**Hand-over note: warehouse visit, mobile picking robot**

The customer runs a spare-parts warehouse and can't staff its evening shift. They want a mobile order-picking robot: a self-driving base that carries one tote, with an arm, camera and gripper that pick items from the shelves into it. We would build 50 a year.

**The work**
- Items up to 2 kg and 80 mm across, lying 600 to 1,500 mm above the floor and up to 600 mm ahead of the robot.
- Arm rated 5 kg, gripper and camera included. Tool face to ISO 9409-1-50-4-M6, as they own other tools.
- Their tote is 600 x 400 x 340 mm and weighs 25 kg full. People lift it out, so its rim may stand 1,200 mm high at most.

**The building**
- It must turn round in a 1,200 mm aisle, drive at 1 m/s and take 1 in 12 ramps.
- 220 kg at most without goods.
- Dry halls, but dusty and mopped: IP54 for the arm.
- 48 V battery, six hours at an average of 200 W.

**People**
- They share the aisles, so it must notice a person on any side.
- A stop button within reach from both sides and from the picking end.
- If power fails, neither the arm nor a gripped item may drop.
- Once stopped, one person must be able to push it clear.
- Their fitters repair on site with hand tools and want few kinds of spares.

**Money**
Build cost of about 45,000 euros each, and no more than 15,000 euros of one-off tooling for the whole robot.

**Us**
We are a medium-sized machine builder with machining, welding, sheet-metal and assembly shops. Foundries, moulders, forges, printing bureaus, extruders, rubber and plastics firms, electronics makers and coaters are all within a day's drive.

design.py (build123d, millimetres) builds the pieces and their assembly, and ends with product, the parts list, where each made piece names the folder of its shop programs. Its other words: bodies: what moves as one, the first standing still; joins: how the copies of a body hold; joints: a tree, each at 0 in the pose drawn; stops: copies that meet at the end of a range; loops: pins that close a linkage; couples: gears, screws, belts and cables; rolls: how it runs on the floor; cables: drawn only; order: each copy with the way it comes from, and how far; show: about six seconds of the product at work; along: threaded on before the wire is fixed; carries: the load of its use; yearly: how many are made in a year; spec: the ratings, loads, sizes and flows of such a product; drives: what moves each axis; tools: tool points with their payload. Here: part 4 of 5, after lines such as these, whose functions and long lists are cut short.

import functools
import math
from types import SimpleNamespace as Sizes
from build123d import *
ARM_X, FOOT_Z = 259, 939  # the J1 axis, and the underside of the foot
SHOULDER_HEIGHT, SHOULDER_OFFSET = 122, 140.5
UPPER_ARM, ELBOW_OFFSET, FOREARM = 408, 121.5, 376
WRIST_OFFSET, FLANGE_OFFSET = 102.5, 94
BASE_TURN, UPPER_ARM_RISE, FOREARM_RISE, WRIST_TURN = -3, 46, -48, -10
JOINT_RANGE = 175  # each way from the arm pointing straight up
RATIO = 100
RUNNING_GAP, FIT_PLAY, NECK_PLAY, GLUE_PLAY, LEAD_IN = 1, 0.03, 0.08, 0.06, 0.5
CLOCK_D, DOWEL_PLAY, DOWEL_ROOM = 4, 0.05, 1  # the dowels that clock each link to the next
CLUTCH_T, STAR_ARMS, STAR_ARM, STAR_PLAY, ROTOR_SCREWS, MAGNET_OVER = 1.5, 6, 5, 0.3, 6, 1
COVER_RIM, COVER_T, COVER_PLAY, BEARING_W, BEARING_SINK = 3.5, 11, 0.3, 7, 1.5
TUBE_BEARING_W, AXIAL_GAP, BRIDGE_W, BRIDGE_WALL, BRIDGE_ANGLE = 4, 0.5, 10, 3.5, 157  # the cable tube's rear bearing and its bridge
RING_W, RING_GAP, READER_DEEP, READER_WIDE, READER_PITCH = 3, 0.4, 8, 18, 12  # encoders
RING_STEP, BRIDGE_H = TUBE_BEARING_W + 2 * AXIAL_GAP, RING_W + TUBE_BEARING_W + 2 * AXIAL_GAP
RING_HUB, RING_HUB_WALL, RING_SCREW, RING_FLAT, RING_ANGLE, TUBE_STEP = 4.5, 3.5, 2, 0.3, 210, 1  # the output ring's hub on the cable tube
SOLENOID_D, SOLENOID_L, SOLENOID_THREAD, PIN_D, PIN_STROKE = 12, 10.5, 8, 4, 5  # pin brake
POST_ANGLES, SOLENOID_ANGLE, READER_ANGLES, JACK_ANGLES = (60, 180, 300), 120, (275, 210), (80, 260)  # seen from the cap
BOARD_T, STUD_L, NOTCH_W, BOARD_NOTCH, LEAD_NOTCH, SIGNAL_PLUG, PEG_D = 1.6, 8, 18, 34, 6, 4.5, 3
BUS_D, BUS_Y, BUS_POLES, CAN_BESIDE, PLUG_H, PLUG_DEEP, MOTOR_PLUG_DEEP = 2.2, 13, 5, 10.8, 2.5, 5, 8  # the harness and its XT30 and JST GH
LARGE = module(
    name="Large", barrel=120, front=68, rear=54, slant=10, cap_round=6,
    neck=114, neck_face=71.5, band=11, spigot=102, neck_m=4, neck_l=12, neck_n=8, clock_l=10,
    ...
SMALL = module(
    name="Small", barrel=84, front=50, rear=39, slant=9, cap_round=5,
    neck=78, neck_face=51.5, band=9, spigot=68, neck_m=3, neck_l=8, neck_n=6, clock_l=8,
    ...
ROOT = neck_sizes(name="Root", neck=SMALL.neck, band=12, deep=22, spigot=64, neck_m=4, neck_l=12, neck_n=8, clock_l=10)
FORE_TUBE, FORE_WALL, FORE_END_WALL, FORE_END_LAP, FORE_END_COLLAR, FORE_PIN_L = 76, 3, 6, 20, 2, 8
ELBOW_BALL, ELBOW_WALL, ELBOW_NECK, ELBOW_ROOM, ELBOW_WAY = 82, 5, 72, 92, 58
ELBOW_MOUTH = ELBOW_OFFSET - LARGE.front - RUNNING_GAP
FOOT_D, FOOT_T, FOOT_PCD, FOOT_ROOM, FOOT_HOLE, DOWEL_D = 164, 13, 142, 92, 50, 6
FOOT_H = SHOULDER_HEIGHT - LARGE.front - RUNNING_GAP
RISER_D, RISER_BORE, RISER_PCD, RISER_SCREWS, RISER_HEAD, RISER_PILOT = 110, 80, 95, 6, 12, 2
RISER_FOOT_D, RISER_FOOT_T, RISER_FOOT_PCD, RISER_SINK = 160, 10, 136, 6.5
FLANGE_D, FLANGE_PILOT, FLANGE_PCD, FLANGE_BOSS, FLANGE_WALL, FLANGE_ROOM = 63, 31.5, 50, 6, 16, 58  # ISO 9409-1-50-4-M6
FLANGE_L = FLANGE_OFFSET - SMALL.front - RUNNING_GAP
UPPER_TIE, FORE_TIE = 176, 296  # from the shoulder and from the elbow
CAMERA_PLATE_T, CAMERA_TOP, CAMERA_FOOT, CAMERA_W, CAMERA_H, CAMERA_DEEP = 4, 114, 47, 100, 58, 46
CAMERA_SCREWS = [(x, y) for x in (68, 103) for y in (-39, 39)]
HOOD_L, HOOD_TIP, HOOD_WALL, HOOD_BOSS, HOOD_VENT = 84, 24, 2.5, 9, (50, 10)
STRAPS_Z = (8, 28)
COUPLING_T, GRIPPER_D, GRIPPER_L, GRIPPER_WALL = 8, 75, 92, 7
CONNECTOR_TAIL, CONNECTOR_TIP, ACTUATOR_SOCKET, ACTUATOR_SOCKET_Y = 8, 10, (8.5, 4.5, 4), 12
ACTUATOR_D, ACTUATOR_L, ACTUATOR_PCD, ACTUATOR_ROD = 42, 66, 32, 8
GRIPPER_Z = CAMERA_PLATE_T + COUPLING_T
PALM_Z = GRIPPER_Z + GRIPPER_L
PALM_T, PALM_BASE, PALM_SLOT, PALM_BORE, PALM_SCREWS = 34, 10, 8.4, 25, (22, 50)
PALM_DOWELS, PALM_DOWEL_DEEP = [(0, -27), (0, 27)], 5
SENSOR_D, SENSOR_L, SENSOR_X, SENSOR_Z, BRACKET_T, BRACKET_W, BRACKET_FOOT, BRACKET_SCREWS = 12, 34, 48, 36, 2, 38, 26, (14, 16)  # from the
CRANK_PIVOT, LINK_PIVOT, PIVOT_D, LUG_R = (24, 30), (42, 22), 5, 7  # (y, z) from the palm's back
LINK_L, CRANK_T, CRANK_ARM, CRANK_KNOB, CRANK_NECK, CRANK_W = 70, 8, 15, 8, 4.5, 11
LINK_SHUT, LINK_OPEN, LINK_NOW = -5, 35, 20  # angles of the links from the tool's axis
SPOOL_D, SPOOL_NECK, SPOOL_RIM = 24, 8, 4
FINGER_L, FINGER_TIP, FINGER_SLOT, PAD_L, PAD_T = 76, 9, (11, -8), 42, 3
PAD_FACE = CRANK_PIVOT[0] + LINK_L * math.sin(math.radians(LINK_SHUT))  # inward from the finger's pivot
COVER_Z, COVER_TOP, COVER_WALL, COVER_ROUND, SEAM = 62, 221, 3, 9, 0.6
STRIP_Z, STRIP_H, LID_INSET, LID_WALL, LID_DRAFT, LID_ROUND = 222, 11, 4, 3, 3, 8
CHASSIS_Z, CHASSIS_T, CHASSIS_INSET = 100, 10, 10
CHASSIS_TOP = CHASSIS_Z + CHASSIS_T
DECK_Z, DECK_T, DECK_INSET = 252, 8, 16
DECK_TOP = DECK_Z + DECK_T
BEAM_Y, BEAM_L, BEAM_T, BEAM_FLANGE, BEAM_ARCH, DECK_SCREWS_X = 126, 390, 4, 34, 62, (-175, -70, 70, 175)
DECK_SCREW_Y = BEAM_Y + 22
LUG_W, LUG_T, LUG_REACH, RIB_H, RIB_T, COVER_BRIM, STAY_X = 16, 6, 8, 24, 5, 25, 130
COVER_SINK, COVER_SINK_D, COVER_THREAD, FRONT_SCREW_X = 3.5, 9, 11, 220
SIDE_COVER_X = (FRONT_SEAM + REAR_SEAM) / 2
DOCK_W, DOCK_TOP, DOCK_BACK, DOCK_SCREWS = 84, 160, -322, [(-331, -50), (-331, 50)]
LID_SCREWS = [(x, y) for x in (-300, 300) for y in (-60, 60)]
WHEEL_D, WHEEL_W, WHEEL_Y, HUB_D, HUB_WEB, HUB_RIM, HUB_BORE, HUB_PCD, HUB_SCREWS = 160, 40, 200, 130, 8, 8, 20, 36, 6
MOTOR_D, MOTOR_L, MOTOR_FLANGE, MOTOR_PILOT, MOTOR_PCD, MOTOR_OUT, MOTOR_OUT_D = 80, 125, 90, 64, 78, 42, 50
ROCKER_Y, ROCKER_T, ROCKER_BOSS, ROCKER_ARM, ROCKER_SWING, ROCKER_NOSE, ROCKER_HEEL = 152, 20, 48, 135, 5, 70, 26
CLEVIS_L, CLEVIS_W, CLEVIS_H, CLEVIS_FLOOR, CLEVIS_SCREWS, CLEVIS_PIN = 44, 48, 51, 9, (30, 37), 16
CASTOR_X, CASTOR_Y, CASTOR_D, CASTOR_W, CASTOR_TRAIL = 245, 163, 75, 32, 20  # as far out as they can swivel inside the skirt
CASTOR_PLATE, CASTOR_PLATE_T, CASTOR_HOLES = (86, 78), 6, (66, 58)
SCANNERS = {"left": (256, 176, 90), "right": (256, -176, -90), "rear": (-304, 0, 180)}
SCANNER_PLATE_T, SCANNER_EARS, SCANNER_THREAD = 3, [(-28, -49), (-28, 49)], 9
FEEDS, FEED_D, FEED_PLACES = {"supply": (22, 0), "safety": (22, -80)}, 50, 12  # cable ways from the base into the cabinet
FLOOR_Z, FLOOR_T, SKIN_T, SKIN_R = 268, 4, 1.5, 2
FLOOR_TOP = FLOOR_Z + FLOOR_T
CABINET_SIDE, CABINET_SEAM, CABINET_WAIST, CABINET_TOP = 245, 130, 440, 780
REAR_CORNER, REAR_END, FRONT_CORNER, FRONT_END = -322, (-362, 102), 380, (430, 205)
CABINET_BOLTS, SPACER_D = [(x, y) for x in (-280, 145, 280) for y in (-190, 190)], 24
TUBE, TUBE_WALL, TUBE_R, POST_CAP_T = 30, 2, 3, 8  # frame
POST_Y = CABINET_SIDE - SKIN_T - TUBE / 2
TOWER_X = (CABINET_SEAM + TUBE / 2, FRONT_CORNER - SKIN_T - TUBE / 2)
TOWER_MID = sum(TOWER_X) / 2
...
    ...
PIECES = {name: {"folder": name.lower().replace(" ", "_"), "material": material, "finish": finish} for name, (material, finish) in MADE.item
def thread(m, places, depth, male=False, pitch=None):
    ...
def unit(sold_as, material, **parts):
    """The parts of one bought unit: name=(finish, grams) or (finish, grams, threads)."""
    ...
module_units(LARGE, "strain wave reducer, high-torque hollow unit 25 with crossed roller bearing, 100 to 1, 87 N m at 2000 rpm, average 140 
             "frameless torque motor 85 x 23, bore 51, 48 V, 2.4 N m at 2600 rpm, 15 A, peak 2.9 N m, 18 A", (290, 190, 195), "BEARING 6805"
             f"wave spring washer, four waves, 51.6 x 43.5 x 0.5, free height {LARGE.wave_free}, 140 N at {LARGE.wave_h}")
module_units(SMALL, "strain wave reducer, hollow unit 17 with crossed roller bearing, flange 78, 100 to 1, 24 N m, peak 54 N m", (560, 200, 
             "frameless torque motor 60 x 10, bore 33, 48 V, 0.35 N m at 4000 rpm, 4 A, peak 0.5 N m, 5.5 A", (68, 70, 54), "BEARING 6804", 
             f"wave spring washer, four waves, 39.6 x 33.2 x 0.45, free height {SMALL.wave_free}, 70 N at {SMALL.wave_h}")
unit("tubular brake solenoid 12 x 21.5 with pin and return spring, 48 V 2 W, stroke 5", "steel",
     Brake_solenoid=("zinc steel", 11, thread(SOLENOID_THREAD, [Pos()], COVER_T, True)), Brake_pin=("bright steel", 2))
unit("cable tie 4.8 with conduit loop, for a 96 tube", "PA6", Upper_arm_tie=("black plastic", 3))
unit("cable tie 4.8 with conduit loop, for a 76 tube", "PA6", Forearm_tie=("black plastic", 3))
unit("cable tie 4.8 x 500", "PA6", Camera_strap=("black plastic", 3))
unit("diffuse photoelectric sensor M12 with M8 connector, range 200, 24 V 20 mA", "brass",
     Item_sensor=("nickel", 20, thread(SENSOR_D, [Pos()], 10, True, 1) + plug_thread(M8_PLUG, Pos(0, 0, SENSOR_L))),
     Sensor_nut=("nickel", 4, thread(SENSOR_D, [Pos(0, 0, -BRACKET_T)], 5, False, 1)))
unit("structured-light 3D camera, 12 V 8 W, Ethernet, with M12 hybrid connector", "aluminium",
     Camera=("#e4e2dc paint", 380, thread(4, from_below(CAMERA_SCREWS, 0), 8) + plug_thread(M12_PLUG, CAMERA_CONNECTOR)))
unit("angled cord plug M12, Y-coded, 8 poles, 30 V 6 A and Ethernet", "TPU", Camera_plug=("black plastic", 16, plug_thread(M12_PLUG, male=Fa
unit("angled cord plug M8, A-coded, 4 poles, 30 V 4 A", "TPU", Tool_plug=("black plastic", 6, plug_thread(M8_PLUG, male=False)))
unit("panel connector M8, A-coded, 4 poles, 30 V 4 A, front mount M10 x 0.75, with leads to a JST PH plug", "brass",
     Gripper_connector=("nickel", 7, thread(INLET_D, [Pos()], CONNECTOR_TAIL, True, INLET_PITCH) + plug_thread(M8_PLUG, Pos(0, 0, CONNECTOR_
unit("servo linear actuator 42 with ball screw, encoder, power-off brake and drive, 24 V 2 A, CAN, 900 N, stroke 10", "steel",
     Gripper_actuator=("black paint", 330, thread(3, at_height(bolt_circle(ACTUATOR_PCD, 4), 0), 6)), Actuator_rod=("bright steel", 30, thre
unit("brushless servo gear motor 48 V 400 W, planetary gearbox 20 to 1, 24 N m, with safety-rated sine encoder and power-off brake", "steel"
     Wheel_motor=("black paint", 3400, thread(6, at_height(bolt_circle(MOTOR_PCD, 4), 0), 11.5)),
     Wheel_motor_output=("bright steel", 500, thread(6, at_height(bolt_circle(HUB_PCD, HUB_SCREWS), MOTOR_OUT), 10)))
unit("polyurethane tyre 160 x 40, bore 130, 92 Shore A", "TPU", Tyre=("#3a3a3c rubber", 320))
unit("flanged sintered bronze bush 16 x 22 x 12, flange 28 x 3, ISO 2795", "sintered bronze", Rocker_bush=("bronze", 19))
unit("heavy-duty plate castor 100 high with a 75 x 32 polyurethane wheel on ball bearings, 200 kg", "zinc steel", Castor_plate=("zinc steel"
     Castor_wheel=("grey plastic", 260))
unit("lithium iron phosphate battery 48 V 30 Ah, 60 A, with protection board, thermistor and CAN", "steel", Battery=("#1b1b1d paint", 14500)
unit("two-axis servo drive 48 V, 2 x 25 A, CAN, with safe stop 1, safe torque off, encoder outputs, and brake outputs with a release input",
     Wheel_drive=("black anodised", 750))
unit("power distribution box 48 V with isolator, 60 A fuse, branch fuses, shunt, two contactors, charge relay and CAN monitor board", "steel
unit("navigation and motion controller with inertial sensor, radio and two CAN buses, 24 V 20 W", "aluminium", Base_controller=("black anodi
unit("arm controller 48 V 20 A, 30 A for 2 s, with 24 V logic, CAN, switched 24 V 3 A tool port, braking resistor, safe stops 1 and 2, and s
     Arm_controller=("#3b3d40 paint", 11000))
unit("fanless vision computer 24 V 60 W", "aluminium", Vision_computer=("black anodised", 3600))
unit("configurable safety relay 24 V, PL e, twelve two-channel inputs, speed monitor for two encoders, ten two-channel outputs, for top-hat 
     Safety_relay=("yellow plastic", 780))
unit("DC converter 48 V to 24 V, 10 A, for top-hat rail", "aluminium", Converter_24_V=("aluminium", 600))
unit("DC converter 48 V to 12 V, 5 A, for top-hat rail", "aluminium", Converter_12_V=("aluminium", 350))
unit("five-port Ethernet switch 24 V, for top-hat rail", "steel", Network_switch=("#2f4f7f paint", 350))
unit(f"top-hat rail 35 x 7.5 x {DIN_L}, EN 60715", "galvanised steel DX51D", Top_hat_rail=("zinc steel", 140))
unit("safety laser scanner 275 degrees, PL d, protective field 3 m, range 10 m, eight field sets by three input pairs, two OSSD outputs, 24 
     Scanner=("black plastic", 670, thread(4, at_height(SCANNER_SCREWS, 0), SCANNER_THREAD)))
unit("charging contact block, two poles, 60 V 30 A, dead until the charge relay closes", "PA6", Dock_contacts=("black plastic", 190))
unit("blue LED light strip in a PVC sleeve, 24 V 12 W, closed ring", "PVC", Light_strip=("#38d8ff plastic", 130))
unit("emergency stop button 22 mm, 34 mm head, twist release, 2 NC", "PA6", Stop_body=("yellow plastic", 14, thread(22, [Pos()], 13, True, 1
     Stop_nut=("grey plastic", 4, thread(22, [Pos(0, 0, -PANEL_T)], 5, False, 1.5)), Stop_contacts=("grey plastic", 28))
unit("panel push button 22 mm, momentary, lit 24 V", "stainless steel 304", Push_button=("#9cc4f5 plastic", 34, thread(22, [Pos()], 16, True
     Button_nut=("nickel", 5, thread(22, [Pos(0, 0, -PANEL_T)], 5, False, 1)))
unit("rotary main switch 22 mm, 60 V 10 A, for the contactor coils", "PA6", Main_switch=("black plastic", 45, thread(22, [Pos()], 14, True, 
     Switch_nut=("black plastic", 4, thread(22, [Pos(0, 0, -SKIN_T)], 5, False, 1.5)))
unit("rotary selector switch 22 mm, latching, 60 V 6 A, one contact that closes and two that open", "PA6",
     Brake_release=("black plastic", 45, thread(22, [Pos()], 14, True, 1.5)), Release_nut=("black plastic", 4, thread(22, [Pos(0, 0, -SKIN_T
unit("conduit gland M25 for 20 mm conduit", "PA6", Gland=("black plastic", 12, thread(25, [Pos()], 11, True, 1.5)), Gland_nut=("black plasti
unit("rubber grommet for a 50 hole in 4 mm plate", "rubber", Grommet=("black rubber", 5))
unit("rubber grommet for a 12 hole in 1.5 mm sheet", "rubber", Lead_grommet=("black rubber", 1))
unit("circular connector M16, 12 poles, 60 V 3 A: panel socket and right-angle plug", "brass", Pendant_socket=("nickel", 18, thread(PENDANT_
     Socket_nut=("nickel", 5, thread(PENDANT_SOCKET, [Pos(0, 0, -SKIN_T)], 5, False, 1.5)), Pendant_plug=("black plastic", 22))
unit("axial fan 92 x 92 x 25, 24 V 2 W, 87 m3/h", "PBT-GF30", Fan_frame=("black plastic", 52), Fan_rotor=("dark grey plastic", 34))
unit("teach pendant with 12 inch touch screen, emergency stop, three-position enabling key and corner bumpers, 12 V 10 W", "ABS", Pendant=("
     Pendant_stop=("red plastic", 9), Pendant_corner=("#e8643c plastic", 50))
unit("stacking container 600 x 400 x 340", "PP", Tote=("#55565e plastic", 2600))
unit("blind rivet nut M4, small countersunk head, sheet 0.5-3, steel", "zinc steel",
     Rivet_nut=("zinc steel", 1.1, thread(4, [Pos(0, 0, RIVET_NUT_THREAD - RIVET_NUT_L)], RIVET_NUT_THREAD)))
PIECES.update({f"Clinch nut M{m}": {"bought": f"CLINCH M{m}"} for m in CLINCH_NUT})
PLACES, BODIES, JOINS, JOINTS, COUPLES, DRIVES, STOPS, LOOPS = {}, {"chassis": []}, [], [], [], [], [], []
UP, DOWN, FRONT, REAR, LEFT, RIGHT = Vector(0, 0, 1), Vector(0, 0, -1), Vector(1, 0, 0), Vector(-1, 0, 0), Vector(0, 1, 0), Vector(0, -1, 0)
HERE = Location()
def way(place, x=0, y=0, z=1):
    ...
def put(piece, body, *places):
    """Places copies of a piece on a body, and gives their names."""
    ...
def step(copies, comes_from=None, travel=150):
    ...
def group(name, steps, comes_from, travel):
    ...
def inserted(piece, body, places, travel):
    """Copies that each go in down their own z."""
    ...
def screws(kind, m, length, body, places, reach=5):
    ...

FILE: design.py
def dowels(d, length, body, places):
    PIECES[f"Dowel {d}x{length}"] = {"bought": f"ISO2338 {d}x{length}"}
    return put(f"Dowel {d}x{length}", body, *places)


def pressed_dowels(d, length, body, places, into):
    """Each goes in down its own z, until its inner end lies at its place."""
    PIECES[f"Dowel {d}x{length}"] = {"bought": f"ISO2338 {d}x{length}"}
    steps = inserted(f"Dowel {d}x{length}", body, places, length + 2)
    join("press", [copy for s in steps for copy in s["put"]], into)
    return steps


def standoffs(length, stud, body, places):
    threads = thread(3, [Pos()], stud, True) + thread(3, [Pos(0, 0, length)], 5.2)
    unit(f"male-female hexagon standoff M3 x {length} + {stud}, brass", "brass", **{f"Standoff {length}": ("brass", round(0.2 * length + 0.4, 1), threads)})
    return inserted(f"Standoff {length}", body, places, stud + 5)


def join(how, copies, to):
    JOINS.extend([copy, other, how] for copy in copies for other in to)
    return copies


def fitted(piece, how, to, places, travel):
    """Nuts that are set in a piece, each down its own z."""
    steps = inserted(piece, "chassis", places, travel)
    join(how, [copy for s in steps for copy in s["put"]], to)
    return steps


def with_nuts(piece, places, place=HERE, m=4):
    """A sheet with self-clinching nuts pressed into it."""
    sheet = put(piece, "chassis", place)
    return sheet, step(sheet) + fitted(f"Clinch nut M{m}", "press", sheet, on(place, places), 8)


def joint(name, kind, on, moves, place, **more):
    JOINTS.append({"name": name, "type": kind, "on": on, "moves": moves, "at": tuple(place.position), "axis": tuple(way(place)), **more})


def on(place, points):
    return [place * p for p in points]


def panel_unit(piece, nut, body, place, nut_place=HERE):
    return step(put(piece, body, place), way(place), 50) + step(put(nut, body, place * nut_place), -way(place), 40)


def stop_button(name, place, panel=PANEL_T):
    head, body = put("Stop head", name, place), put("Stop body", "chassis", place)
    joint(name, "slide", "chassis", name, place * TURNED_OVER, range=[0, STOP_TRAVEL], holds_by=head + body)
    return step(body + head, way(place), 50) + step(put("Stop nut", "chassis", place * Pos(0, 0, PANEL_T - panel)), -way(place), 30) + step(put("Stop contacts", "chassis", place), -way(place), 30)


# ---------------------------------------------------------------- base
def castor(body, x, y):
    k = len(PLACES.get("Castor plate", [])) + 1
    place, fork, wheel = Pos(x, y, CHASSIS_Z), f"castor {k} fork", f"castor {k} wheel"
    joint(f"castor {k} swivel", "hinge", body, fork, place)
    joint(wheel, "hinge", fork, wheel, place * CASTOR_AXLE * TURNED_OVER)
    parts = put("Castor plate", body, place) + put("Castor fork", fork, place) + put("Castor wheel", wheel, place * CASTOR_AXLE)
    return step(parts, DOWN, 120) + screws("Button screw", 8, 16, body, on(place, from_below(corners(*CASTOR_HOLES), -CASTOR_PLATE_T)), CHASSIS_Z)


def bogie(name, side):
    """The rocker shares its pivot's load evenly between drive wheel and rear castor, and keeps both down at the foot of a 1 in 12 ramp.
    The pivots stand so far behind the robot's centre of mass that the tyres slip before the front castors lift."""
    rocker, wheel, y, out = f"{name} rocker", f"{name} wheel", side * ROCKER_Y, LEFT * side
    arm_place = Pos(0, y + ROCKER_T / 2, WHEEL_D / 2) * Rot(90, 0, 0)
    motor_place = Pos(0, y - side * ROCKER_T / 2, WHEEL_D / 2) * facing_side(side)
    hub_place, pivot = motor_place * Pos(0, 0, MOTOR_OUT), Pos(-ROCKER_ARM, y, WHEEL_D / 2) * facing_side(1)
    foot = Pos(-CASTOR_X, side * CASTOR_Y, CHASSIS_Z) * Rot(0, 0, 90 - 90 * side)
    arm, clevis = put("Rocker", rocker, arm_place), put("Clevis", "chassis", Pos(-ROCKER_ARM, y, CHASSIS_Z))
    motor = put("Wheel motor", rocker, motor_place) + put("Wheel motor output", wheel, motor_place)
    hub, bushes = put("Wheel hub", wheel, hub_place), inserted("Rocker bush", rocker, [pivot * flip * Pos(0, 0, ROCKER_T / 2) for flip in (HERE, TURNED_OVER)], 15)
    join("press", [copy for s in bushes for copy in s["put"]], arm)
    joint(rocker, "hinge", "chassis", rocker, pivot, range=[-ROCKER_SWING, ROCKER_SWING], holds_by="load")
    joint(wheel, "hinge", rocker, wheel, Pos(0, side * WHEEL_Y, WHEEL_D / 2) * facing_side(1))
    STOPS.extend({"joint": rocker, "at": at, "between": arm + ["Chassis plate-1"]} for at in (-ROCKER_SWING, ROCKER_SWING))
    DRIVES.append({"joint": wheel, "by": motor, "rated": 22, "peak": 45, "speed": 860, "brake": True})
    steps = [
        *step(arm), *bushes, *step(motor, -out, 50), *screws("Cap screw", 6, 30, rocker, on(motor_place, at_height(bolt_circle(MOTOR_PCD, 4), ROCKER_T))),
        *step(clevis, DOWN, 60), *step(join("press", dowels(CLEVIS_PIN, 45, "chassis", [pivot * Pos(0, 0, -22.5)]), clevis), out, 55),
        *group(wheel, step(hub) + step(join("glue", put("Tyre", wheel, hub_place), hub), out, 50), out, 30),
        *screws("Cap screw", 6, 16, wheel, on(hub_place, at_height(bolt_circle(HUB_PCD, HUB_SCREWS), HUB_WEB))),
        *step(put("Castor foot", rocker, foot), DOWN, 20), *screws("Sunk screw", 8, 25, rocker, [foot * p * Pos(0, 0, -SUNK_BELOW) for p in CASTOR_FOOT_SCREWS]),
        *castor(rocker, -CASTOR_X, side * CASTOR_Y),
    ]
    return group(f"{name} bogie", steps, DOWN, 180) + screws("Cap screw", 6, 60, "chassis", from_below(corners(*CLEVIS_SCREWS, -ROCKER_ARM, y), CHASSIS_Z - CLEVIS_H))


def screwed_down(name, length, travel):
    b = BOXES[name]
    return step(put(name, "chassis", Pos(*b.at, b.z)), UP, travel) + screws("Cap screw", b.m, length, "chassis", at_height(box_screws(b), b.z + BOX_FOOT_T))


def deck():
    steps = step(put("Deck", "chassis", Pos(0, 0, DECK_Z)))
    for name, place in zip(SCANNERS, SCANNER_PLACES):
        scanner = step(put("Scanner", "chassis", place)) + step(put("Scanner plate", "chassis", place), UP, 10)
        scanner += screws("Sunk screw", 4, 10, "chassis", on(place, at_height(SCANNER_SCREWS, SCANNER_PLATE_T - SUNK_BELOW)))
        steps += group(f"{name} scanner", scanner, DOWN, 20) + screws("Button screw", 4, 10, "chassis", on(place, from_below(SCANNER_EARS, 0)))
    return steps


def base():
    """It is fitted out from above before the deck goes on. In service the covers come off from outside and a short key frees each box.
    The outer two lift over the dock's foot and slide out rearward, beside the scanner; the wheel drive follows through either one's place."""
    plate = put("Chassis plate", "chassis", Pos(0, 0, CHASSIS_Z))
    steps = step(plate)
    for name, side in (("left", 1), ("right", -1)):
        nuts = from_below([(x, DECK_SCREW_Y - BEAM_Y) for x in DECK_SCREWS_X], DECK_Z - CHASSIS_TOP - BEAM_T)
        beam, pressed = with_nuts("Chassis beam", nuts, Rot(0, 0, 90 - 90 * side) * Pos(0, BEAM_Y, CHASSIS_TOP), 6)
        stays = [Plane((SIDE_COVER_X + x, side * (BEAM_Y + BEAM_T), COVER_TOP - COVER_WALL / 2), LEFT * side, FRONT * side).location for x in (-STAY_X, STAY_X)]
        steps += group(f"{name} beam", pressed + step(join("weld", put("Cover stay", "chassis", *stays), beam), LEFT * side, 40), UP, 30)
        join("weld", beam, plate)
    skirts = join("weld", put("Skirt", "chassis", Rot(0, 0, 180)) + put("Front skirt", "chassis", HERE), plate)
    steps += step(skirts[:1], DOWN, 30) + step(skirts[1:], DOWN, 90) + step(join("weld", put("Battery tub", "chassis", HERE), plate + skirts[1:]), DOWN, 90)
    steps += castor("chassis", CASTOR_X, CASTOR_Y) + castor("chassis", CASTOR_X, -CASTOR_Y) + bogie("left", 1) + bogie("right", -1)
    steps += screwed_down("Wheel drive", 10, 150) + screwed_down("Base controller", 10, 150) + screwed_down("Power box", 10, 150)
    steps += step(put("Dock contacts", "chassis", HERE), REAR, 80) + screws("Cap screw", 4, 10, "chassis", at_height(DOCK_SCREWS, CHASSIS_TOP + BOX_FOOT_T))
    steps += group("deck", deck(), UP, 100) + screws("Button screw", 6, 16, "chassis", at_height(DECK_SCREWS, DECK_TOP))
    lid = put("Base lid", "chassis", HERE)
    steps += step(lid, UP, 60) + step(join("glue", put("Light strip", "chassis", HERE), lid), UP, 60)
    return steps + screws("Button screw", 4, 8, "chassis", at_height(LID_SCREWS, DECK_TOP + LID_WALL)) + step(put("Spacer", "chassis", *at_height(CABINET_BOLTS, DECK_TOP)), UP, 20)


def battery():
    """With the front covers off it slides in and out between the front scanners, and nothing else is disturbed. Its plugs are reached behind a side cover."""
    slides_in = step(put("Battery", "chassis", Pos(*BATTERY.at, BATTERY.z)), FRONT, 400)
    return slides_in + screws("Cap screw", BATTERY.m, 8, "chassis", at_height(box_screws(BATTERY), BATTERY.z + BOX_FOOT_T))


def base_covers():
    steps = []
    for name, place, side in zip(("right", "left"), side_cover_places(), (-1, 1)):
        cover = step(put("Side cover", "chassis", place)) + panel_unit("Push button", "Button nut", "chassis", place * START_BUTTON)
        steps += group(f"{name} side cover", cover, LEFT * side, 120) + screws("Button screw", 4, 16, "chassis", cover_screws(side_lugs(side), COVER_SINK))
    for name, end in (("Front", 1), ("Rear", -1)):
        left, right = put(f"{name} left cover", "chassis", HERE), put(f"{name} right cover", "chassis", HERE)
        strip = join("glue", put(f"{name} window", "chassis", Rot(0, 0, 90 - 90 * end)), left + right)
        steps += group(f"{name.lower()} covers", step(strip) + step(left, FRONT * end + LEFT, 30) + step(right, FRONT * end + RIGHT, 30), FRONT * end, 300)
        steps += screws("Button screw", 4, 16, "chassis", cover_screws(end_lugs(end), COVER_SINK))
    return steps


# ---------------------------------------------------------------- cabinet and tray
def lying(x, y, along):
    """A frame tube at the rails' height, with its first wall up."""
    return Plane((x, y, RAIL_TOP - TUBE / 2), UP, along).location


FRAME_SCREWS = REAR_SKIN_SCREWS + TRAY_FOOT_SCREWS + HOUSING_SCREWS + at_height(PAN_SCREWS, TOTE_Z) + PAN_FRONT_SCREWS


def frame():
    floor = put("Cabinet floor", "chassis", Pos(0, 0, FLOOR_Z))
    towers = join("weld", put("Tower post", "chassis", *[Pos(x, y, FLOOR_TOP) * Rot(0, 0, 180 * (x < TOWER_MID)) for x, y in TOWER_POSTS]), floor)
    posts = join("weld", put("Rear post", "chassis", *[Pos(x, y, FLOOR_TOP) * Rot(0, 0, math.copysign(90, y)) for x, y in SIDE_POSTS]), floor)
    caps = put("Post cap", "chassis", *at_height(TOWER_POSTS, POST_TOP))
    rails = put("Side rail", "chassis", lying(RAIL_X[0], -POST_Y, FRONT), lying(RAIL_X[1], POST_Y, REAR))
    crosses = put("Cross rail", "chassis", *[lying(x, TUBE / 2 - POST_Y, LEFT) for x in (REAR_POST_X, *TOWER_X)])
    plates = [with_nuts("Fan plate", from_below(corners(FAN_PITCH, FAN_PITCH), 0), place) for place in fan_places()]
    for cap_, tower in zip(caps, towers):
        join("weld", [cap_], [tower])
    for k in (0, 1):
        join("weld", [rails[k]], [*posts[k::2], towers[k], crosses[0]])
        join("weld", [crosses[k + 1]], towers[2 * k:2 * k + 2])
        join("weld", plates[k][0], towers[k::2])
    front = join("weld", put("Front skin", "chassis", HERE), floor + towers[:2])
    ledge = join("weld", put("Ledge", "chassis", Pos(0, 0, CABINET_WAIST - SKIN_T)), front)
    plinths = join("weld", put("Plinth", "chassis", *[Pos(0, side * (CABINET_SIDE - SKIN_T / 2), 0) for side in (-1, 1)]), floor)
    steps = [*step(floor), *step(towers + posts, UP, 30), *step(caps, UP, 20), *step(rails, UP, 110), *step(crosses, UP, 110),
             *group("right fan plate", plates[0][1], LEFT, 20), *group("left fan plate", plates[1][1], RIGHT, 20), *step(front, FRONT, 320), *step(ledge, UP, 30),
             *step(plinths[:1], RIGHT, 20), *step(plinths[1:], LEFT, 20)]
    for name, (_, holes) in FRAME_TUBES.items():  # rivet nuts, set after coating; the holes that no screw needs stay open as vents
        for k, place in enumerate(PLACES[name], 1):
            used = [p for p in on(place, holes) if any((p.position - screw.position).length < 3 for screw in FRAME_SCREWS)]
            steps += fitted("Rivet nut", "crimp", [f"{name}-{k}"], used, 15)
    return steps


def fan_places():
    return [Pos(TOWER_MID, side * (POST_Y - TUBE / 2), FAN_Z) * facing_side(-side) for side in (-1, 1)]


PENDANT_OUTLET = Pos(*PENDANT_LEAD_AT, CABINET_WAIST)


def cabinet():
    steps = group("frame", frame(), UP, 40) + screws("Cap screw", 8, 20, "chassis", at_height(CABINET_BOLTS, FLOOR_TOP))
    steps += step(put("Grommet", "chassis", *at_height(FEEDS.values(), FLOOR_Z)), UP, 15) + panel_unit("Pendant socket", "Socket nut", "chassis", PENDANT_OUTLET)
    steps += panel_unit("Brake release", "Release nut", "chassis", BRAKE_RELEASE)
    for k, place in enumerate(on_plate * Pos(0, 0, FAN_PLATE_T) for on_plate in fan_places()):
        joint(f"fan {k + 1}", "hinge", "chassis", f"fan {k + 1}", place)
        steps += step(put("Fan frame", "chassis", place) + put("Fan rotor", f"fan {k + 1}", place), way(place), 30)
        steps += screws("Cap screw", 4, 30, "chassis", on(place, at_height(corners(FAN_PITCH, FAN_PITCH), FAN_T)))
    rail = put("Top hat rail", "chassis", Pos(DIN_X, 0, FLOOR_TOP))
    clipped = step(rail)
    for name, (y, *_) in RAIL_UNITS.items():
        clipped += step(join("snap", put(name, "chassis", Pos(DIN_X, y, FLOOR_TOP)), rail), UP, 20)
    steps += group("rail", clipped, UP, 30) + screws("Button screw", 4, 6, "chassis", at_height(DIN_SCREWS, FLOOR_TOP + 1))
    steps += screwed_down("Arm controller", 6, 450) + screwed_down("Vision computer", 6, 500)
    top, head = Pos(0, 0, ARM_PLATE_TOP), Pos(ARM_X, 0, FOOT_Z - RISER_HEAD)
    panel = [
        *step(put("Arm plate", "chassis", top)), *stop_button("top stop", top * Pos(*TOP_STOP_AT)), *panel_unit("Push button", "Button nut", "chassis", top * Pos(*TOP_BUTTON_AT)),
        *panel_unit("Gland", "Gland nut", "chassis", top * Pos(*GLAND_AT), Pos(0, 0, -PANEL_T)),
    ]
    steps += group("arm plate", panel, UP, 70) + screws("Cap screw", 8, 16, "chassis", on(top, at_height(TOWER_POSTS, -ARM_PLATE_SINK)))
    foot = top * Pos(ARM_X, 0)
    riser = step(put("Riser", "chassis", Pos(ARM_X, 0, RISER_Z))) + step(put("Riser foot", "chassis", foot), DOWN, 20)
    riser += screws("Cap screw", 6, 20, "chassis", [foot * p * Pos(0, 0, -RISER_SINK) for p in RISER_FOOT_SCREWS])
    steps += group("riser", riser, UP, 20) + screws("Cap screw", 8, 20, "chassis", on(foot, at_height(RISER_FOOT_BOLTS, RISER_FOOT_T)))
    plate = put("Riser head", "chassis", head)
    steps += step(plate, UP, 20) + screws("Cap screw", 6, 20, "chassis", on(head, at_height(bolt_circle(RISER_PCD, RISER_SCREWS), RISER_HEAD - RISER_SINK)))
    return steps + pressed_dowels(DOWEL_D, 20, "chassis", on(head, at_height(FOOT_DOWELS, 0)), plate)


def cabinet_skins():
    rear = step(put("Rear skin", "chassis", HERE)) + panel_unit("Main switch", "Switch nut", "chassis", MAIN_SWITCH)
    steps = group("rear skin", rear, REAR, 580) + screws("Button screw", 4, 12, "chassis", REAR_SKIN_SCREWS)
    steps += [{"group": "upper housing", "steps": with_nuts("Upper housing", CRADLE_NUTS)[1]}, {"put": ["@upper housing"], "path": [tuple(UP * 10), tuple(FRONT * 300)]}]
    steps += screws("Button screw", 4, 12, "chassis", HOUSING_SCREWS)
    steps += screws("Button screw", 4, 8, "chassis", at_height(LIP_SCREWS, CABINET_TOP)) + step(put("Pendant cradle", "chassis", HERE), FRONT, 40)
    return steps + screws("Button screw", 4, 6, "chassis", [Pos(FRONT_CORNER + TRAY_T, y, z) * FACING_FRONT for y, z in CRADLE_SCREWS])


def behind(places):
    """From the near face of a tray sheet to its far face."""
    return [p * Pos(0, 0, -TRAY_T) * TURNED_OVER for p in places]


def tote_bed():
    steps = group("tote pan", with_nuts("Tote pan", behind(PAN_NUTS))[1], UP, 120) + screws("Button screw", 4, 12, "chassis", at_height(PAN_SCREWS, TOTE_Z) + PAN_FRONT_SCREWS)
    steps += group("tote stop", with_nuts("Tote stop", at_height(STOP_SCREWS, TOTE_Z + SKIN_T))[1], UP, 80) + screws("Button screw", 4, 6, "chassis", from_below(STOP_SCREWS, RAIL_TOP))
    for place in GUIDE_PLACES:
        steps += step(put("Tote guide", "chassis", place), way(place, -1, -1, 4).normalized(), 120)
    return steps + screws("Cap screw", 4, 10, "chassis", [place * p for place in GUIDE_PLACES for p in at_height(GUIDE_SCREWS, GUIDE_LAND)])


def tray_walls():
    """Before the rear skin comes off again, the side stop buttons' contacts are unclipped and their leads taken off them, as the contacts don't pass its holes.
    The grommets are pressed out, as they would catch on the rear posts."""
    steps = inserted("Lead grommet", "chassis", [p * Pos(0, 0, -SKIN_T) for p in STOP_INLETS], 15)
    for name, side in (("Left", 1), ("Right", -1)):
        wall = with_nuts(f"{name} tray wall", behind(corner_nuts(side)))[1] + stop_button(f"{name.lower()} stop", on_side(SIDE_STOPS, side)[0], TRAY_T)
        steps += group(f"{name.lower()} tray wall", wall, LEFT * side, 100)
    steps += screws("Button screw", 4, 6, "chassis", SIDE_WALL_SCREWS) + screws("Button screw", 4, 14, "chassis", [p * Pos(0, 0, TRAY_T) for p in TRAY_FOOT_SCREWS], 80)
    return steps + step(put("Tray end wall", "chassis", HERE), REAR, 50) + screws("Button screw", 4, 6, "chassis", END_WALL_SCREWS + CORNER_SCREWS)


def loose_things():
    place = Pos(FRONT_CORNER + TRAY_T + 0.5, 0, PENDANT_Z)
    pendant, half = put("Pendant", "chassis", place), PENDANT_W / 2 - PENDANT_CORNER
    bumpers = put("Pendant corner", "chassis", *[place * Pos(PENDANT_GRIP + PENDANT_T / 2, y, z) * Rot(a, 0, 0) for y, z, a in (
        (half, PENDANT_H - PENDANT_CORNER, 0), (-half, PENDANT_H - PENDANT_CORNER, 90), (-half, PENDANT_CORNER, 180), (half, PENDANT_CORNER, 270))])
    head = put("Pendant stop", "pendant stop", place * PENDANT_STOP)
    joint("pendant stop", "slide", "chassis", "pendant stop", place * PENDANT_STOP * TURNED_OVER, range=[0, STOP_TRAVEL], holds_by=head + pendant)
    join("rests", pendant, ["Pendant cradle-1"])
    steps = step(put("Pendant plug", "chassis", PENDANT_OUTLET), UP, 15) + step(pendant + bumpers + head, UP, 60)
    return steps + step(join("rests", put("Tote", "chassis", Pos(TOTE_X, 0, TOTE_Z)), ["Tote pan-1"]), UP, 140)


# ---------------------------------------------------------------- arm
FOOT = Pos(ARM_X, 0, FOOT_Z)
J1 = FOOT * Pos(0, 0, SHOULDER_HEIGHT) * Rot(0, 0, BASE_TURN - 90) * TURNED_OVER
J2 = FOOT * Pos(0, 0, SHOULDER_HEIGHT) * Rot(0, 0, BASE_TURN) * Pos(0, -SHOULDER_OFFSET, 0) * Rot(0, -UPPER_ARM_RISE, 0) * Rot(-90, 0, 0)
J3 = J2 * Pos(UPPER_ARM, 0, 0) * Rot(0, 0, 180)
ELBOW = J3 * Pos(0, 0, ELBOW_OFFSET) * Rot(0, 0, 180 + UPPER_ARM_RISE - FOREARM_RISE) * TURNED_OVER
J4 = ELBOW * Pos(FOREARM, 0, 0) * Rot(0, 0, 180)
J5 = J4 * Pos(0, 0, WRIST_OFFSET) * Rot(0, 0, -FOREARM_RISE - 90) * Rot(0, 90, 0)
J6 = J5 * Pos(0, 0, WRIST_OFFSET) * Rot(0, 0, WRIST_TURN - 90) * Rot(0, 90, 0)
TOOL = J6 * Pos(0, 0, FLANGE_OFFSET) * Rot(0, 0, 180)
TOOL_FLANGE = TOOL * TURNED_OVER

# name, size, housing's place and body, the neck that takes its output and that neck's body, which of the two moves, angle from straight up
AXES = [
    ("J1", LARGE, J1, "shoulder", FOOT * Pos(0, 0, FOOT_H), "chassis", "housing", BASE_TURN),
    ("J2", LARGE, J2, "upper arm", J1 * neck_place(LARGE.neck_face), "shoulder", "housing", 90 - UPPER_ARM_RISE),
    ("J3", LARGE, J3, "upper arm", ELBOW * Pos(0, 0, ELBOW_MOUTH), "forearm", "output", UPPER_ARM_RISE - FOREARM_RISE),
    ("J4", SMALL, J4, "forearm", J5 * neck_place(SMALL.neck_face), "wrist 1", "output", 90 - FOREARM_RISE),
    ("J5", SMALL, J5, "wrist 1", J6 * neck_place(SMALL.neck_face), "wrist 2", "output", WRIST_TURN + 90),
    # The joint has its whole range. The camera's hood overhangs the wrist and meets it beyond about 100 degrees, which the controller avoids
    ("J6", SMALL, J6, "wrist 2", TOOL_FLANGE * Pos(0, 0, FLANGE_L), "tool", "output", 0),
]
# Through gears of 70 % the large motor gives 168 N m and 204 at its peak, the small one 24 and 35. The large reducer's 87 N m hold at 2000 rpm, and it bears
# an average of 140. J1 and J3 are set to the first; J2, which holds the stretched arm with 5 kg of tool and item, to the second.
RATINGS = {"Large": {"rated": 87, "peak": 204, "speed": 150}, "Small": {"rated": 24, "peak": 35, "speed": 180}, "J2": {"rated": 140, "peak": 204, "speed": 150}}


def cover_place(s, place):
    return place * Pos(0, 0, s.cover_seat) * TURNED_OVER


def board_place(s, place):
    return place * Pos(0, 0, s.board_z) * TURNED_OVER


def clock_dowel(s, neck, body, spigot):
    return pressed_dowels(CLOCK_D, s.clock_l, body, [clock_place(s, neck) * Pos(0, 0, -s.clock_deep)], spigot)


def joint_module(name, s, place, body, neck, out_body, moving, angle):
    """One joint, built on the bench from the output end and then from the rear. Its zero is taught there, from the output's dowel to the neck's slot, and kept in its board."""
    n, rotor, pin, slip, ahead = s.name, f"{name} rotor", f"{name} brake", f"{name} slip clutch", way(place)
    output, cover = neck * Pos(0, 0, s.front + RUNNING_GAP) * TURNED_OVER, cover_place(s, place)
    back, coil_place = cover * Pos(0, 0, COVER_T), cover * Pos(*polar(s.pin_r, SOLENOID_ANGLE), COVER_T)
    case = put(f"{n} housing", body, place)
    stator = join("glue", put(f"{n} stator", body, place), case)
    reducer = put(f"{n} reducer case", body, place) + put(f"{n} reducer output", out_body, output) + put(f"{n} wave generator", rotor, place)
    shaft = put(f"{n} rotor shaft", rotor, place)
    magnets = join("glue", put(f"{n} magnet rotor", rotor, place), shaft)
    springs = put(f"{n} wave spring", rotor, *[place * Pos(0, 0, s.clutch_seat - s.wave_h - k * s.wave_t) for k in range(s.nested)])
    star = put(f"{n} brake star", slip, place * Pos(0, 0, s.hub_end))
    plate, bearing = put(f"{n} motor cover", body, cover), cover * Pos(0, 0, BEARING_SINK)
    rings = put(f"{n} bearing outer ring", body, bearing) + join("press", put(f"{n} bearing inner ring", rotor, bearing), shaft)
    brake = put("Brake solenoid", body, coil_place) + put("Brake pin", pin, coil_place)
    flange, tube_place = put(f"{n} output flange", out_body, output), place * Rot(0, 0, RING_ANGLE)
    _, low, wide = seal_groove(s)
    tube = join("press", put(f"{n} cable tube", out_body, tube_place), flange)
    # The bare flange lies with its web on an anvil, which stops the dowel flush; the reducer's bearing takes no press force
    dowel = pressed_dowels(CLOCK_D, s.clock_l, out_body, [output * output_dowel(s, s.web_top) * TURNED_OVER], flange)
    steps = [
        *step(case), *step(stator + put(f"{n} windings", body, place), ahead, 100), *step(reducer, ahead, 70),
        *screws("Cap screw", s.gear_m, s.gear_l, body, on(place, at_height(bolt_circle(s.gear_pcd, s.gear_n), s.seat + s.gear_flange))),
        *group(rotor, step(shaft) + step(magnets, ahead, 30), -ahead, 90),
        *[one for copy in springs + star for one in step([copy], -ahead, 60)], *step(put(f"{n} clutch ring", rotor, place * Pos(0, 0, s.hub_end - CLUTCH_T)), -ahead, 60),
        *screws("Cap screw", 3, s.rotor_l, rotor, [place * p * TURNED_OVER for p in at_height(bolt_circle(s.in_pcd, ROTOR_SCREWS), s.hub_end - CLUTCH_T)]),
        *step(rings, -ahead, 60), *step(put(f"{n} bearing spring", body, bearing * Pos(0, 0, BEARING_W)), -ahead, 60),
        *group(f"{name} motor cover", step(plate) + step(brake, -ahead, 20), -ahead, 60),
        *standoffs(s.lower_post, STUD_L, body, on(cover, at_height(post_points(s), COVER_RIM))),
        *group(f"{name} output", step(flange) + dowel + step(tube, ahead, 150) + clock_dowel(s, neck, out_body, flange)
               + [{"put": put(f"{n} output seal", out_body, output * Pos(0, 0, low + wide / 2)), "in_place": "opened"}], ahead, 150),
        *screws("Cap screw", s.gear_m, s.out_l, out_body, on(output, at_height(bolt_circle(s.out_pcd, s.gear_n), s.web_top))),
    ]

    def encoder(kind, ring, angle_seen):
        reader = put(f"{n} {kind} reader", body, back * Rot(0, 0, angle_seen))
        return step(ring + reader, -ahead, 45) + screws("Cap screw", 2.5, 8, body, on(back * Pos(0, 0, 4), reader_screws(s, angle_seen)))

    astride, journal = back * Rot(0, 0, BRIDGE_ANGLE), tube_place * Pos(0, 0, s.tube_shoulder) * TURNED_OVER
    tube_rings = put(f"{n} tube bearing outer ring", body, journal) + join("press", put(f"{n} tube bearing inner ring", out_body, journal), tube)
    steps += [
        *encoder("motor", join("press", put(f"{n} motor ring", rotor, place), shaft), READER_ANGLES[0]),
        *step(put(f"{n} bridge", body, astride), -ahead, 45), *step(tube_rings, -ahead, 45), *screws("Cap screw", 3, 16, body, on(astride, at_height(bridge_screws(s), BRIDGE_H))),
        *encoder("output", put(f"{n} output ring", out_body, tube_place), READER_ANGLES[1]),
    ]
    board = board_place(s, place)
    steps += [
        *screws("Set screw", 3, 4, out_body, [tube_place * ring_screw(s) * Pos(0, 0, 4)]),
        *step(put(f"{n} drive board", body, board), -ahead, 25), *standoffs(s.upper_post, 5, body, on(board, at_height(post_points(s), BOARD_T))),
    ]
    on_body, moves = (out_body, body) if moving == "housing" else (body, out_body)
    joint(name, "hinge", on_body, moves, place * TURNED_OVER if name == "J1" else place, range=[-JOINT_RANGE - angle, JOINT_RANGE - angle])
    joint(rotor, "hinge", body, rotor, place)
    # At a friction of 0.08 to 0.15 the large clutch, under three nested springs of 420 N in all, slips at 1.6 to 3.0 N m, and the small one at 0.2 to 0.38.
    # The stretched, loaded arm turns back 0.93 and 0.09
    joint(slip, "hinge", rotor, slip, place, holds_by=springs[-1:] + star)
    joint(pin, "slide", body, pin, coil_place * TURNED_OVER, range=[0, PIN_STROKE], holds_by=brake)
    COUPLES.append({"follows": rotor, "drive": name, "ratio": RATIO if name == "J2" else -RATIO, "between": [reducer[2], reducer[1]], "unit": True})
    DRIVES.append({"joint": name, "by": stator + magnets, **RATINGS.get(name, RATINGS[n]), "brake": True})
    return steps


def close_joint(name, s, place, body, *_):
    """Gasket and cap go on when the harness is plugged in."""
    return [*step(put(f"{s.name} cap gasket", body, place * rear_plane(s).location), -way(place), 45), *step(put(f"{s.name} cap", body, place), -way(place), 45),
            *screws("Button screw", 3, s.cap_l, body, on(place, from_below(post_points(s), s.cap_seat - s.cap_land)))]


def close_neck(s, neck, body, band=None):
    """Screws a spigot into a neck, and stretches the band over the screws."""
    sunk = screws("Sunk screw", s.neck_m, s.neck_l, body, [neck * p * Pos(0, 0, -SUNK_BELOW) for p in neck_screws(s)])
    return sunk + [{"put": put(band or f"{s.name} band", body, neck), "in_place": "opened"}]


def tie_place(link, along, angle):
    return link * Pos(along, 0, 0) * Rot(angle, 0, 0) * Rot(0, 90, 0)


UPPER_TIE_PLACE, FORE_TIE_PLACE = tie_place(J2, UPPER_TIE, 105), tie_place(ELBOW, FORE_TIE, -90)


def arm():
    modules = {axis[0]: joint_module(*axis) for axis in AXES}
    necks = {axis[0]: (axis[1], axis[4], axis[5]) for axis in AXES}
    steps = step(put("Foot", "chassis", FOOT), UP, 20) + screws("Cap screw", 8, 30, "chassis", on(FOOT, at_height(bolt_circle(FOOT_PCD, 4), FOOT_T)))
    for name in ("J1", "J2"):
        steps += group(name, modules[name], way(necks[name][1]), 30) + close_neck(*necks[name])
    along, big_neck, small_neck = way(J2, 1, 0, 0), neck_place(LARGE.neck_face), neck_place(SMALL.neck_face)
    upper = put("Upper arm", "upper arm", J2 * neck_place(UPPER_ARM / 2))
    link = step(upper) + clock_dowel(LARGE, J2 * big_neck, "upper arm", upper) + clock_dowel(LARGE, J3 * big_neck, "upper arm", upper)
    steps += group("upper arm", link, along, 30) + close_neck(LARGE, J2 * big_neck, "upper arm", "Wide band")
    steps += group("J3", modules["J3"], along, 30) + close_neck(LARGE, J3 * big_neck, "upper arm", "Wide band")
    steps += step(put("Elbow", "forearm", ELBOW), way(J3), 30) + close_neck(*necks["J3"])
    along, root = way(ELBOW, 1, 0, 0), ELBOW * neck_place(ELBOW_NECK)
    tube = put("Forearm tube", "forearm", root * Pos(0, 0, FORE_END_COLLAR))
    link = step(tube)
    for piece, s, neck in (("Forearm root", ROOT, root), ("Forearm end", SMALL, J4 * small_neck)):
        end = join("glue", put(piece, "forearm", neck), tube)
        link += step(end, -way(neck), 30) + pressed_dowels(CLOCK_D, FORE_PIN_L, "forearm", [neck * FORE_END_PIN * Pos(0, 0, -FORE_PIN_L - SUNK_BELOW)], tube + end)
        link += clock_dowel(s, neck, "forearm", end)
    steps += group("forearm", link, along, 40) + close_neck(ROOT, root, "forearm")
    steps += group("J4", modules["J4"], along, 30) + close_neck(SMALL, J4 * small_neck, "forearm")
    wrist = modules["J5"] + group("J6", modules["J6"], way(J5), 30) + close_neck(*necks["J5"])
    last = close_neck(*necks["J4"])
    # The third screw lies under the rear of J6: it comes in from the side, and takes a short key
    last[2] = {"put": last[2]["put"], "path": [tuple(20 * Vector(last[2]["from"])), tuple(150 * Vector(last[1]["from"]))]}
    steps += group("wrist", wrist, way(J4), 30) + last
    steps += step(put("Tool flange", "tool", TOOL_FLANGE), way(J6), 30) + close_neck(*necks["J6"]) + [s for axis in AXES for s in close_joint(*axis)]
    ties = join("tie", put("Upper arm tie", "upper arm", UPPER_TIE_PLACE), ["Upper arm-1"]) + join("tie", put("Forearm tie", "forearm", FORE_TIE_PLACE), tube)
    return steps + [{"put": ties, "in_place": "tied"}]


# ---------------------------------------------------------------- tool
PALM = TOOL * Pos(0, 0, PALM_Z)
SENSOR = PALM * Pos(SENSOR_X, 0, SENSOR_Z - BRACKET_T) * TURNED_OVER
CAMERA_PLUG, SENSOR_PLUG = TOOL * Pos(0, 0, CAMERA_PLATE_T) * CAMERA_CONNECTOR * Rot(0, 0, -90), SENSOR * Pos(0, 0, SENSOR_L) * Rot(0, 0, -90)
GRIPPER_CONNECTOR = TOOL * Pos(0, 0, GRIPPER_Z) * GRIPPER_INLET
GRIPPER_PLUG = GRIPPER_CONNECTOR * Pos(0, 0, CONNECTOR_TIP)
GRIP_STROKE = [spool_place(a) - spool_place(LINK_NOW) for a in (LINK_SHUT, LINK_OPEN)]


def finger(name, side, palm):
    """A parallelogram keeps the pad parallel to the tool's axis."""
    def pivot(y, z):
        return PALM * Rot(0, 0, side) * Plane((0, y, z), (0, sin(LINK_NOW), cos(LINK_NOW)), (1, 0, 0)).location

    crank, link, tip = f"{name} crank", f"{name} link", f"{name} finger"
    inner, outer = pivot(*CRANK_PIVOT), pivot(*LINK_PIVOT)
    knuckle, knob, across = inner * Pos(LINK_L, 0) * Rot(0, 0, LINK_NOW), inner * Pos(*CRANK_KNOB_AT), way(inner)
    joint(crank, "hinge", "tool", crank, inner)
    joint(link, "hinge", "tool", link, outer)
    joint(tip, "hinge", crank, tip, knuckle)
    LOOPS.append({"between": ["spool", crank], "type": "slot", "at": tuple(knob.position), "axis": tuple(across), "along": tuple(way(PALM, 0, 1, 0))})
    LOOPS.append({"between": [link, tip], "at": tuple((outer * Pos(LINK_L, 0)).position), "axis": tuple(across)})
    body, outward = put("Finger", tip, knuckle), way(knuckle, 0, -1, 0)
    pad = join("glue", put("Finger pad", tip, knuckle * Pos(FINGER_L - PAD_L / 2, PAD_FACE - PAD_T) * Rot(-90, 0, 0)), body)

    def pins(length, on_palm, on_finger):
        first, second = dowels(PIVOT_D, length, "tool", [on_palm * Pos(0, 0, -length / 2)]), dowels(PIVOT_D, length, tip, [on_finger * Pos(0, 0, -length / 2)])
        return step(join("press", first, palm), across, 50), step(join("press", second, body), across, 50)

    inner_pins, outer_pins = pins(32, inner, knuckle), pins(40, outer, outer * Pos(LINK_L, 0))
    return [*step(put("Crank", crank, inner), outward, 50), *inner_pins[0], *group(tip, step(body) + step(pad, -outward, 10), way(PALM), 30), *inner_pins[1],
            *step(put("Outer link", link, outer), way(outer, 0, -1, 0), 40), *outer_pins[0], *outer_pins[1]]


def tool():
    """To change the gripper, unscrew its two plugs, cut the straps and take out four screws; the leads stay in the conduit."""
    ahead, case, coupling = way(TOOL), TOOL * Pos(0, 0, GRIPPER_Z), TOOL * Pos(0, 0, CAMERA_PLATE_T)
    steps = step(join("press", dowels(DOWEL_D, 16, "tool", [TOOL * Pos(*FLANGE_DOWEL, -7.5)]), ["Tool flange-1"]), ahead, 20)
    camera = [
        *step(put("Camera plate", "tool", TOOL)), *step(put("Camera", "tool", coupling), ahead, 20),
        *step(put("Camera plug", "tool", CAMERA_PLUG), -ahead, 20), *step(put("Camera hood", "tool", TOOL), -ahead, 40),
        *screws("Cap screw", 4, 20, "tool", [TOOL * p * TURNED_OVER for p in at_height(CAMERA_SCREWS, -HOOD_BOSS)]),
        *panel_unit("Gland", "Gland nut", "tool", TOOL * Pos(*TOOL_GLAND) * TURNED_OVER, Pos(0, 0, -CAMERA_PLATE_T)),
    ]
    spigot = put("Coupling", "tool", coupling)
    steps += group("camera", camera, ahead, 30) + group("coupling", step(spigot) + clock_dowel(SMALL, case * GRIPPER_NECK, "tool", spigot), ahead, 30)
    steps += screws("Cap screw", 6, 20, "tool", on(coupling, at_height(bolt_circle(FLANGE_PCD, 4), COUPLING_LAND)))
    spool = PALM * Pos(0, 0, spool_place(LINK_NOW))
    actuator = put("Gripper actuator", "tool", PALM * Pos(0, 0, -GRIPPER_WALL)) + put("Actuator rod", "spool", spool * Pos(0, 0, -SPOOL_HALF - SPOOL_RIM))
    cup, palm = put("Gripper body", "tool", case), put("Palm", "tool", PALM)
    joint("grip", "slide", "tool", "spool", spool, range=GRIP_STROKE)
    STOPS.extend({"joint": "grip", "at": at, "between": actuator} for at in GRIP_STROKE)
    DRIVES.append({"joint": "grip", "by": actuator, "rated": 900, "peak": 1100, "speed": 15, "brake": True})  # 90 N a finger
    gripper = [
        *step(cup), *pressed_dowels(CLOCK_D, 10, "tool", on(PALM, at_height(PALM_DOWELS, PALM_DOWEL_DEEP - 11)), cup),
        *inserted("Gripper connector", "tool", [GRIPPER_CONNECTOR], 15),
        *step(actuator, -ahead, 130), *screws("Cap screw", 3, 8, "tool", on(PALM, at_height(bolt_circle(ACTUATOR_PCD, 4), -3.5))),
        *step(palm, ahead, 40), *screws("Cap screw", 4, 14, "tool", [PALM * p * TURNED_OVER for p in at_height(corners(*PALM_SCREWS), -GRIPPER_WALL)]),
        *step(put("Spool", "spool", spool), ahead, 30), *screws("Cap screw", 4, 25, "spool", [spool * Pos(0, 0, SPOOL_HALF + SPOOL_RIM)]),
        *finger("right", 0, palm), *finger("left", 180, palm),
        *step(put("Sensor bracket", "tool", PALM), way(PALM, 1, 0, 0), 20), *screws("Button screw", 3, 6, "tool", [PALM * p * Pos(0, 0, BRACKET_T) for p in BRACKET_HOLES]),
        *panel_unit("Item sensor", "Sensor nut", "tool", SENSOR),
    ]
    steps += group("gripper", gripper, ahead, 30)
    steps += screws("Sunk screw", 3, SMALL.neck_l, "tool", [case * Pos(0, 0, SMALL.band / 2) * p * Pos(0, 0, -SUNK_BELOW) for p in COUPLING_RADIALS])
    steps += inserted("Tool plug", "tool", [GRIPPER_PLUG, SENSOR_PLUG], 12)
    return steps + [{"put": join("tie", put("Camera strap", "tool", *[case * Pos(0, 0, z) for z in STRAPS_Z]), cup), "in_place": "tied"}]


ORDER = base() + cabinet() + tote_bed() + arm() + tool() + cabinet_skins() + tray_walls() + battery() + base_covers() + loose_things()


# ================================================================ the conduit, and the leads
CABLES = []
RED, BLUE, GREEN, GREY, YELLOW, JACKET = "red rubber", "blue rubber", "green rubber", "grey rubber", "yellow rubber", "black rubber"
BUS_PITCH, BUS_COLOURS, PHASE_COLOURS, BEND_RADII = 3, (RED, JACKET, YELLOW), (RED, JACKET, BLUE), 5


def lead(d, finish, *stations):
    """A cable through corners, each rounded as widely as there is room for; a body's name holds for the corners after it."""
    body, bodies, points = "chassis", [], []
    for station in stations:
        if isinstance(station, str):
            body = station
        else:
            bodies.append(body)
            points.append(Vector(station))
    legs = [b - a for a, b in zip(points, points[1:])]
    turns = [0, *[tan(u.get_angle(v) / 2) for u, v in zip(legs, legs[1:])], 0]
    widest = [min(BEND_RADII * d, leg.length / max(a + b, 1e-6)) for leg, a, b in zip(legs, turns, turns[1:])]
    through = [(bodies[0], points[0], legs[0])]
    for k in range(1, len(legs)):
        u, v, p, r = legs[k - 1].normalized(), legs[k].normalized(), points[k], min(widest[k - 1:k + 1])
        if turns[k] < 0.02:
            through.append((bodies[k], p, u + v))
        else:
            middle = p + (v - u).normalized() * r * (math.hypot(1, turns[k]) - 1)
            through += [(bodies[k], p - u * r * turns[k], u), (bodies[k], middle, u + v), (bodies[k], p + v * r * turns[k], v)]
    through.append((bodies[-1], points[-1], legs[-1]))
    apart = [a for a, b in zip(through, through[1:]) if (a[1] - b[1]).length > 0.2] + through[-1:]
    CABLES.append({"d": d, "finish": finish, "through": [[b, tuple(p), tuple(w.normalized())] for b, p, w in apart]})


def pair(d, *corners):
    """A red and a black core side by side, on the chassis."""
    points = [Vector(p) for p in corners]
    ways = [(b - a).normalized() for a, b in zip(points, points[1:])]
    shifts = [Plane((0, 0, 0), z_dir=ways[0]).x_dir * 0.55 * d]
    for u, v in zip(ways, [*ways[1:], ways[-1]]):
        shifts.append(shifts[-1] - u * (shifts[-1].dot(u + v) / u.dot(u + v)))
    for colour, side in ((RED, 1), (JACKET, -1)):
        lead(d, colour, *[p + shift * side for p, shift in zip(points, shifts)])


def at(place, *points):
    return [(place * Pos(*p)).position for p in points]


# ---------------------------------------------------------------- in the arm
def plug_height(s):
    return s.board_z - BOARD_T - PLUG_H


def cores(body, place, point, ys):
    """Where each of the harness's three leads passes a point."""
    x, y, z = point
    return body, at(place, *[(x, y + aside, z) for aside in ys])


SIDE_BY_SIDE = (0, BUS_PITCH, -BUS_PITCH)


def tube_run(name, s, place, body, neck, out_body, *_):
    """From the board's inner sockets out through the hollow shaft."""
    ys = (0, -BUS_PITCH, BUS_PITCH)
    return [cores(body, place, (-s.inner_plug - PLUG_DEEP, 0, plug_height(s)), (-BUS_POLES / 2, BUS_POLES / 2, CAN_BESIDE)), cores(body, place, (0, 0, plug_height(s)), ys),
            cores(body, place, (0, 0, s.shaft_end + 8), ys), cores(out_body, neck * Pos(0, 0, s.front + RUNNING_GAP) * TURNED_OVER, (0, 0, s.front - 4), ys)]


def neck_run(name, s, place, body, *_):
    """From the neck, past stator and motor cover, to the board's outer sockets."""
    x, z, edge = s.neck_floor - 3.5, s.cover_seat + 4.5, s.way_x - 1.5
    low = z - x + s.way_x
    way_in = [(x, 0, 0), (x, BUS_PITCH, z), (s.way_x, BUS_PITCH, low), (s.way_x, BUS_PITCH, low - 2.5 * BUS_D)]
    sockets = [(edge, BUS_Y, s.board_z + 5.3), (edge, BUS_Y, plug_height(s)), (s.outer_plug - PLUG_DEEP, BUS_Y, plug_height(s))]
    return [cores(body, place, p, SIDE_BY_SIDE) for p in way_in] + [cores(body, place, p, (-BUS_POLES / 2, BUS_POLES / 2, -CAN_BESIDE)) for p in sockets]


def bus(run):
    """48 V and 0 V between two XT30 plugs, and the CAN pair between two JST GH plugs. One after the other, the plugs pass every way."""
    for k, colour in enumerate(BUS_COLOURS):
        lead(BUS_D, colour, *[item for body, points in run for item in (body, points[k])])


def module_leads(name, s, place, body, *_):
    winding, edge, (mouth, beside) = s.stator / 2 - s.rim - 1.5, s.way_x - 1.5, s.motor_plug
    for k, colour in enumerate(PHASE_COLOURS, -1):
        y, pole = k * (s.phase + 0.1) - 5.8, k * BUS_PITCH - beside
        lead(s.phase, colour, body, *at(place, (winding, y, s.stack_end - s.winding), (winding, y, s.cover_seat - 7), (edge, pole, s.board_z + 4),
                                        (edge, pole, plug_height(s)), (mouth - MOTOR_PLUG_DEEP, pole, plug_height(s))))
    back, rim, top = cover_place(s, place) * Pos(0, 0, COVER_T), s.board / 2 - 2, s.cover_back - s.board_z + BOARD_T + 2
    coil = [(1, colour, SOLENOID_ANGLE, s.pin_r + SOLENOID_D / 2, y, 4) for colour, y in ((RED, -0.6), (JACKET, 0.6))]
    for d, colour, angle, r, y, z in coil + [(1.2, GREY, angle, s.ring / 2 + RING_GAP + READER_DEEP, 0, 2) for angle in READER_ANGLES]:
        lead(d, colour, body, *at(back * Rot(0, 0, angle), (r, y, z), (rim, y, z), (rim, y, top), (rim - SIGNAL_PLUG, y, top)))


def port(name, k, row=1, out=0):
    """The floor of a box's socket, or a point in front of it."""
    b = BOXES[name]
    return Vector(b.at[0] - math.copysign(b.l / 2 - PORT_DEEP + out, b.at[0]), b.at[1] + k * PORT_PITCH, b.z + b.h - row * PORT_PITCH)


def arm_cables():
    one, two, three, four, five, six = AXES
    outlet = port("Arm controller", 0)
    bus([cores("chassis", HERE, p, SIDE_BY_SIDE) for p in (outlet, (ARM_X, 0, outlet.Z), (ARM_X, 0, FOOT_Z))] + tube_run(*one)[::-1])
    bus(neck_run(*one)[::-1] + tube_run(*two)[::-1])
    bus(neck_run(*two)[::-1] + neck_run(*three))
    bus(tube_run(*three) + [cores("forearm", ELBOW, (0, 0, 0), SIDE_BY_SIDE)] + neck_run(*four))
    bus(tube_run(*four) + neck_run(*five))
    bus(tube_run(*five) + neck_run(*six))
    for axis in AXES:
        module_leads(*axis)
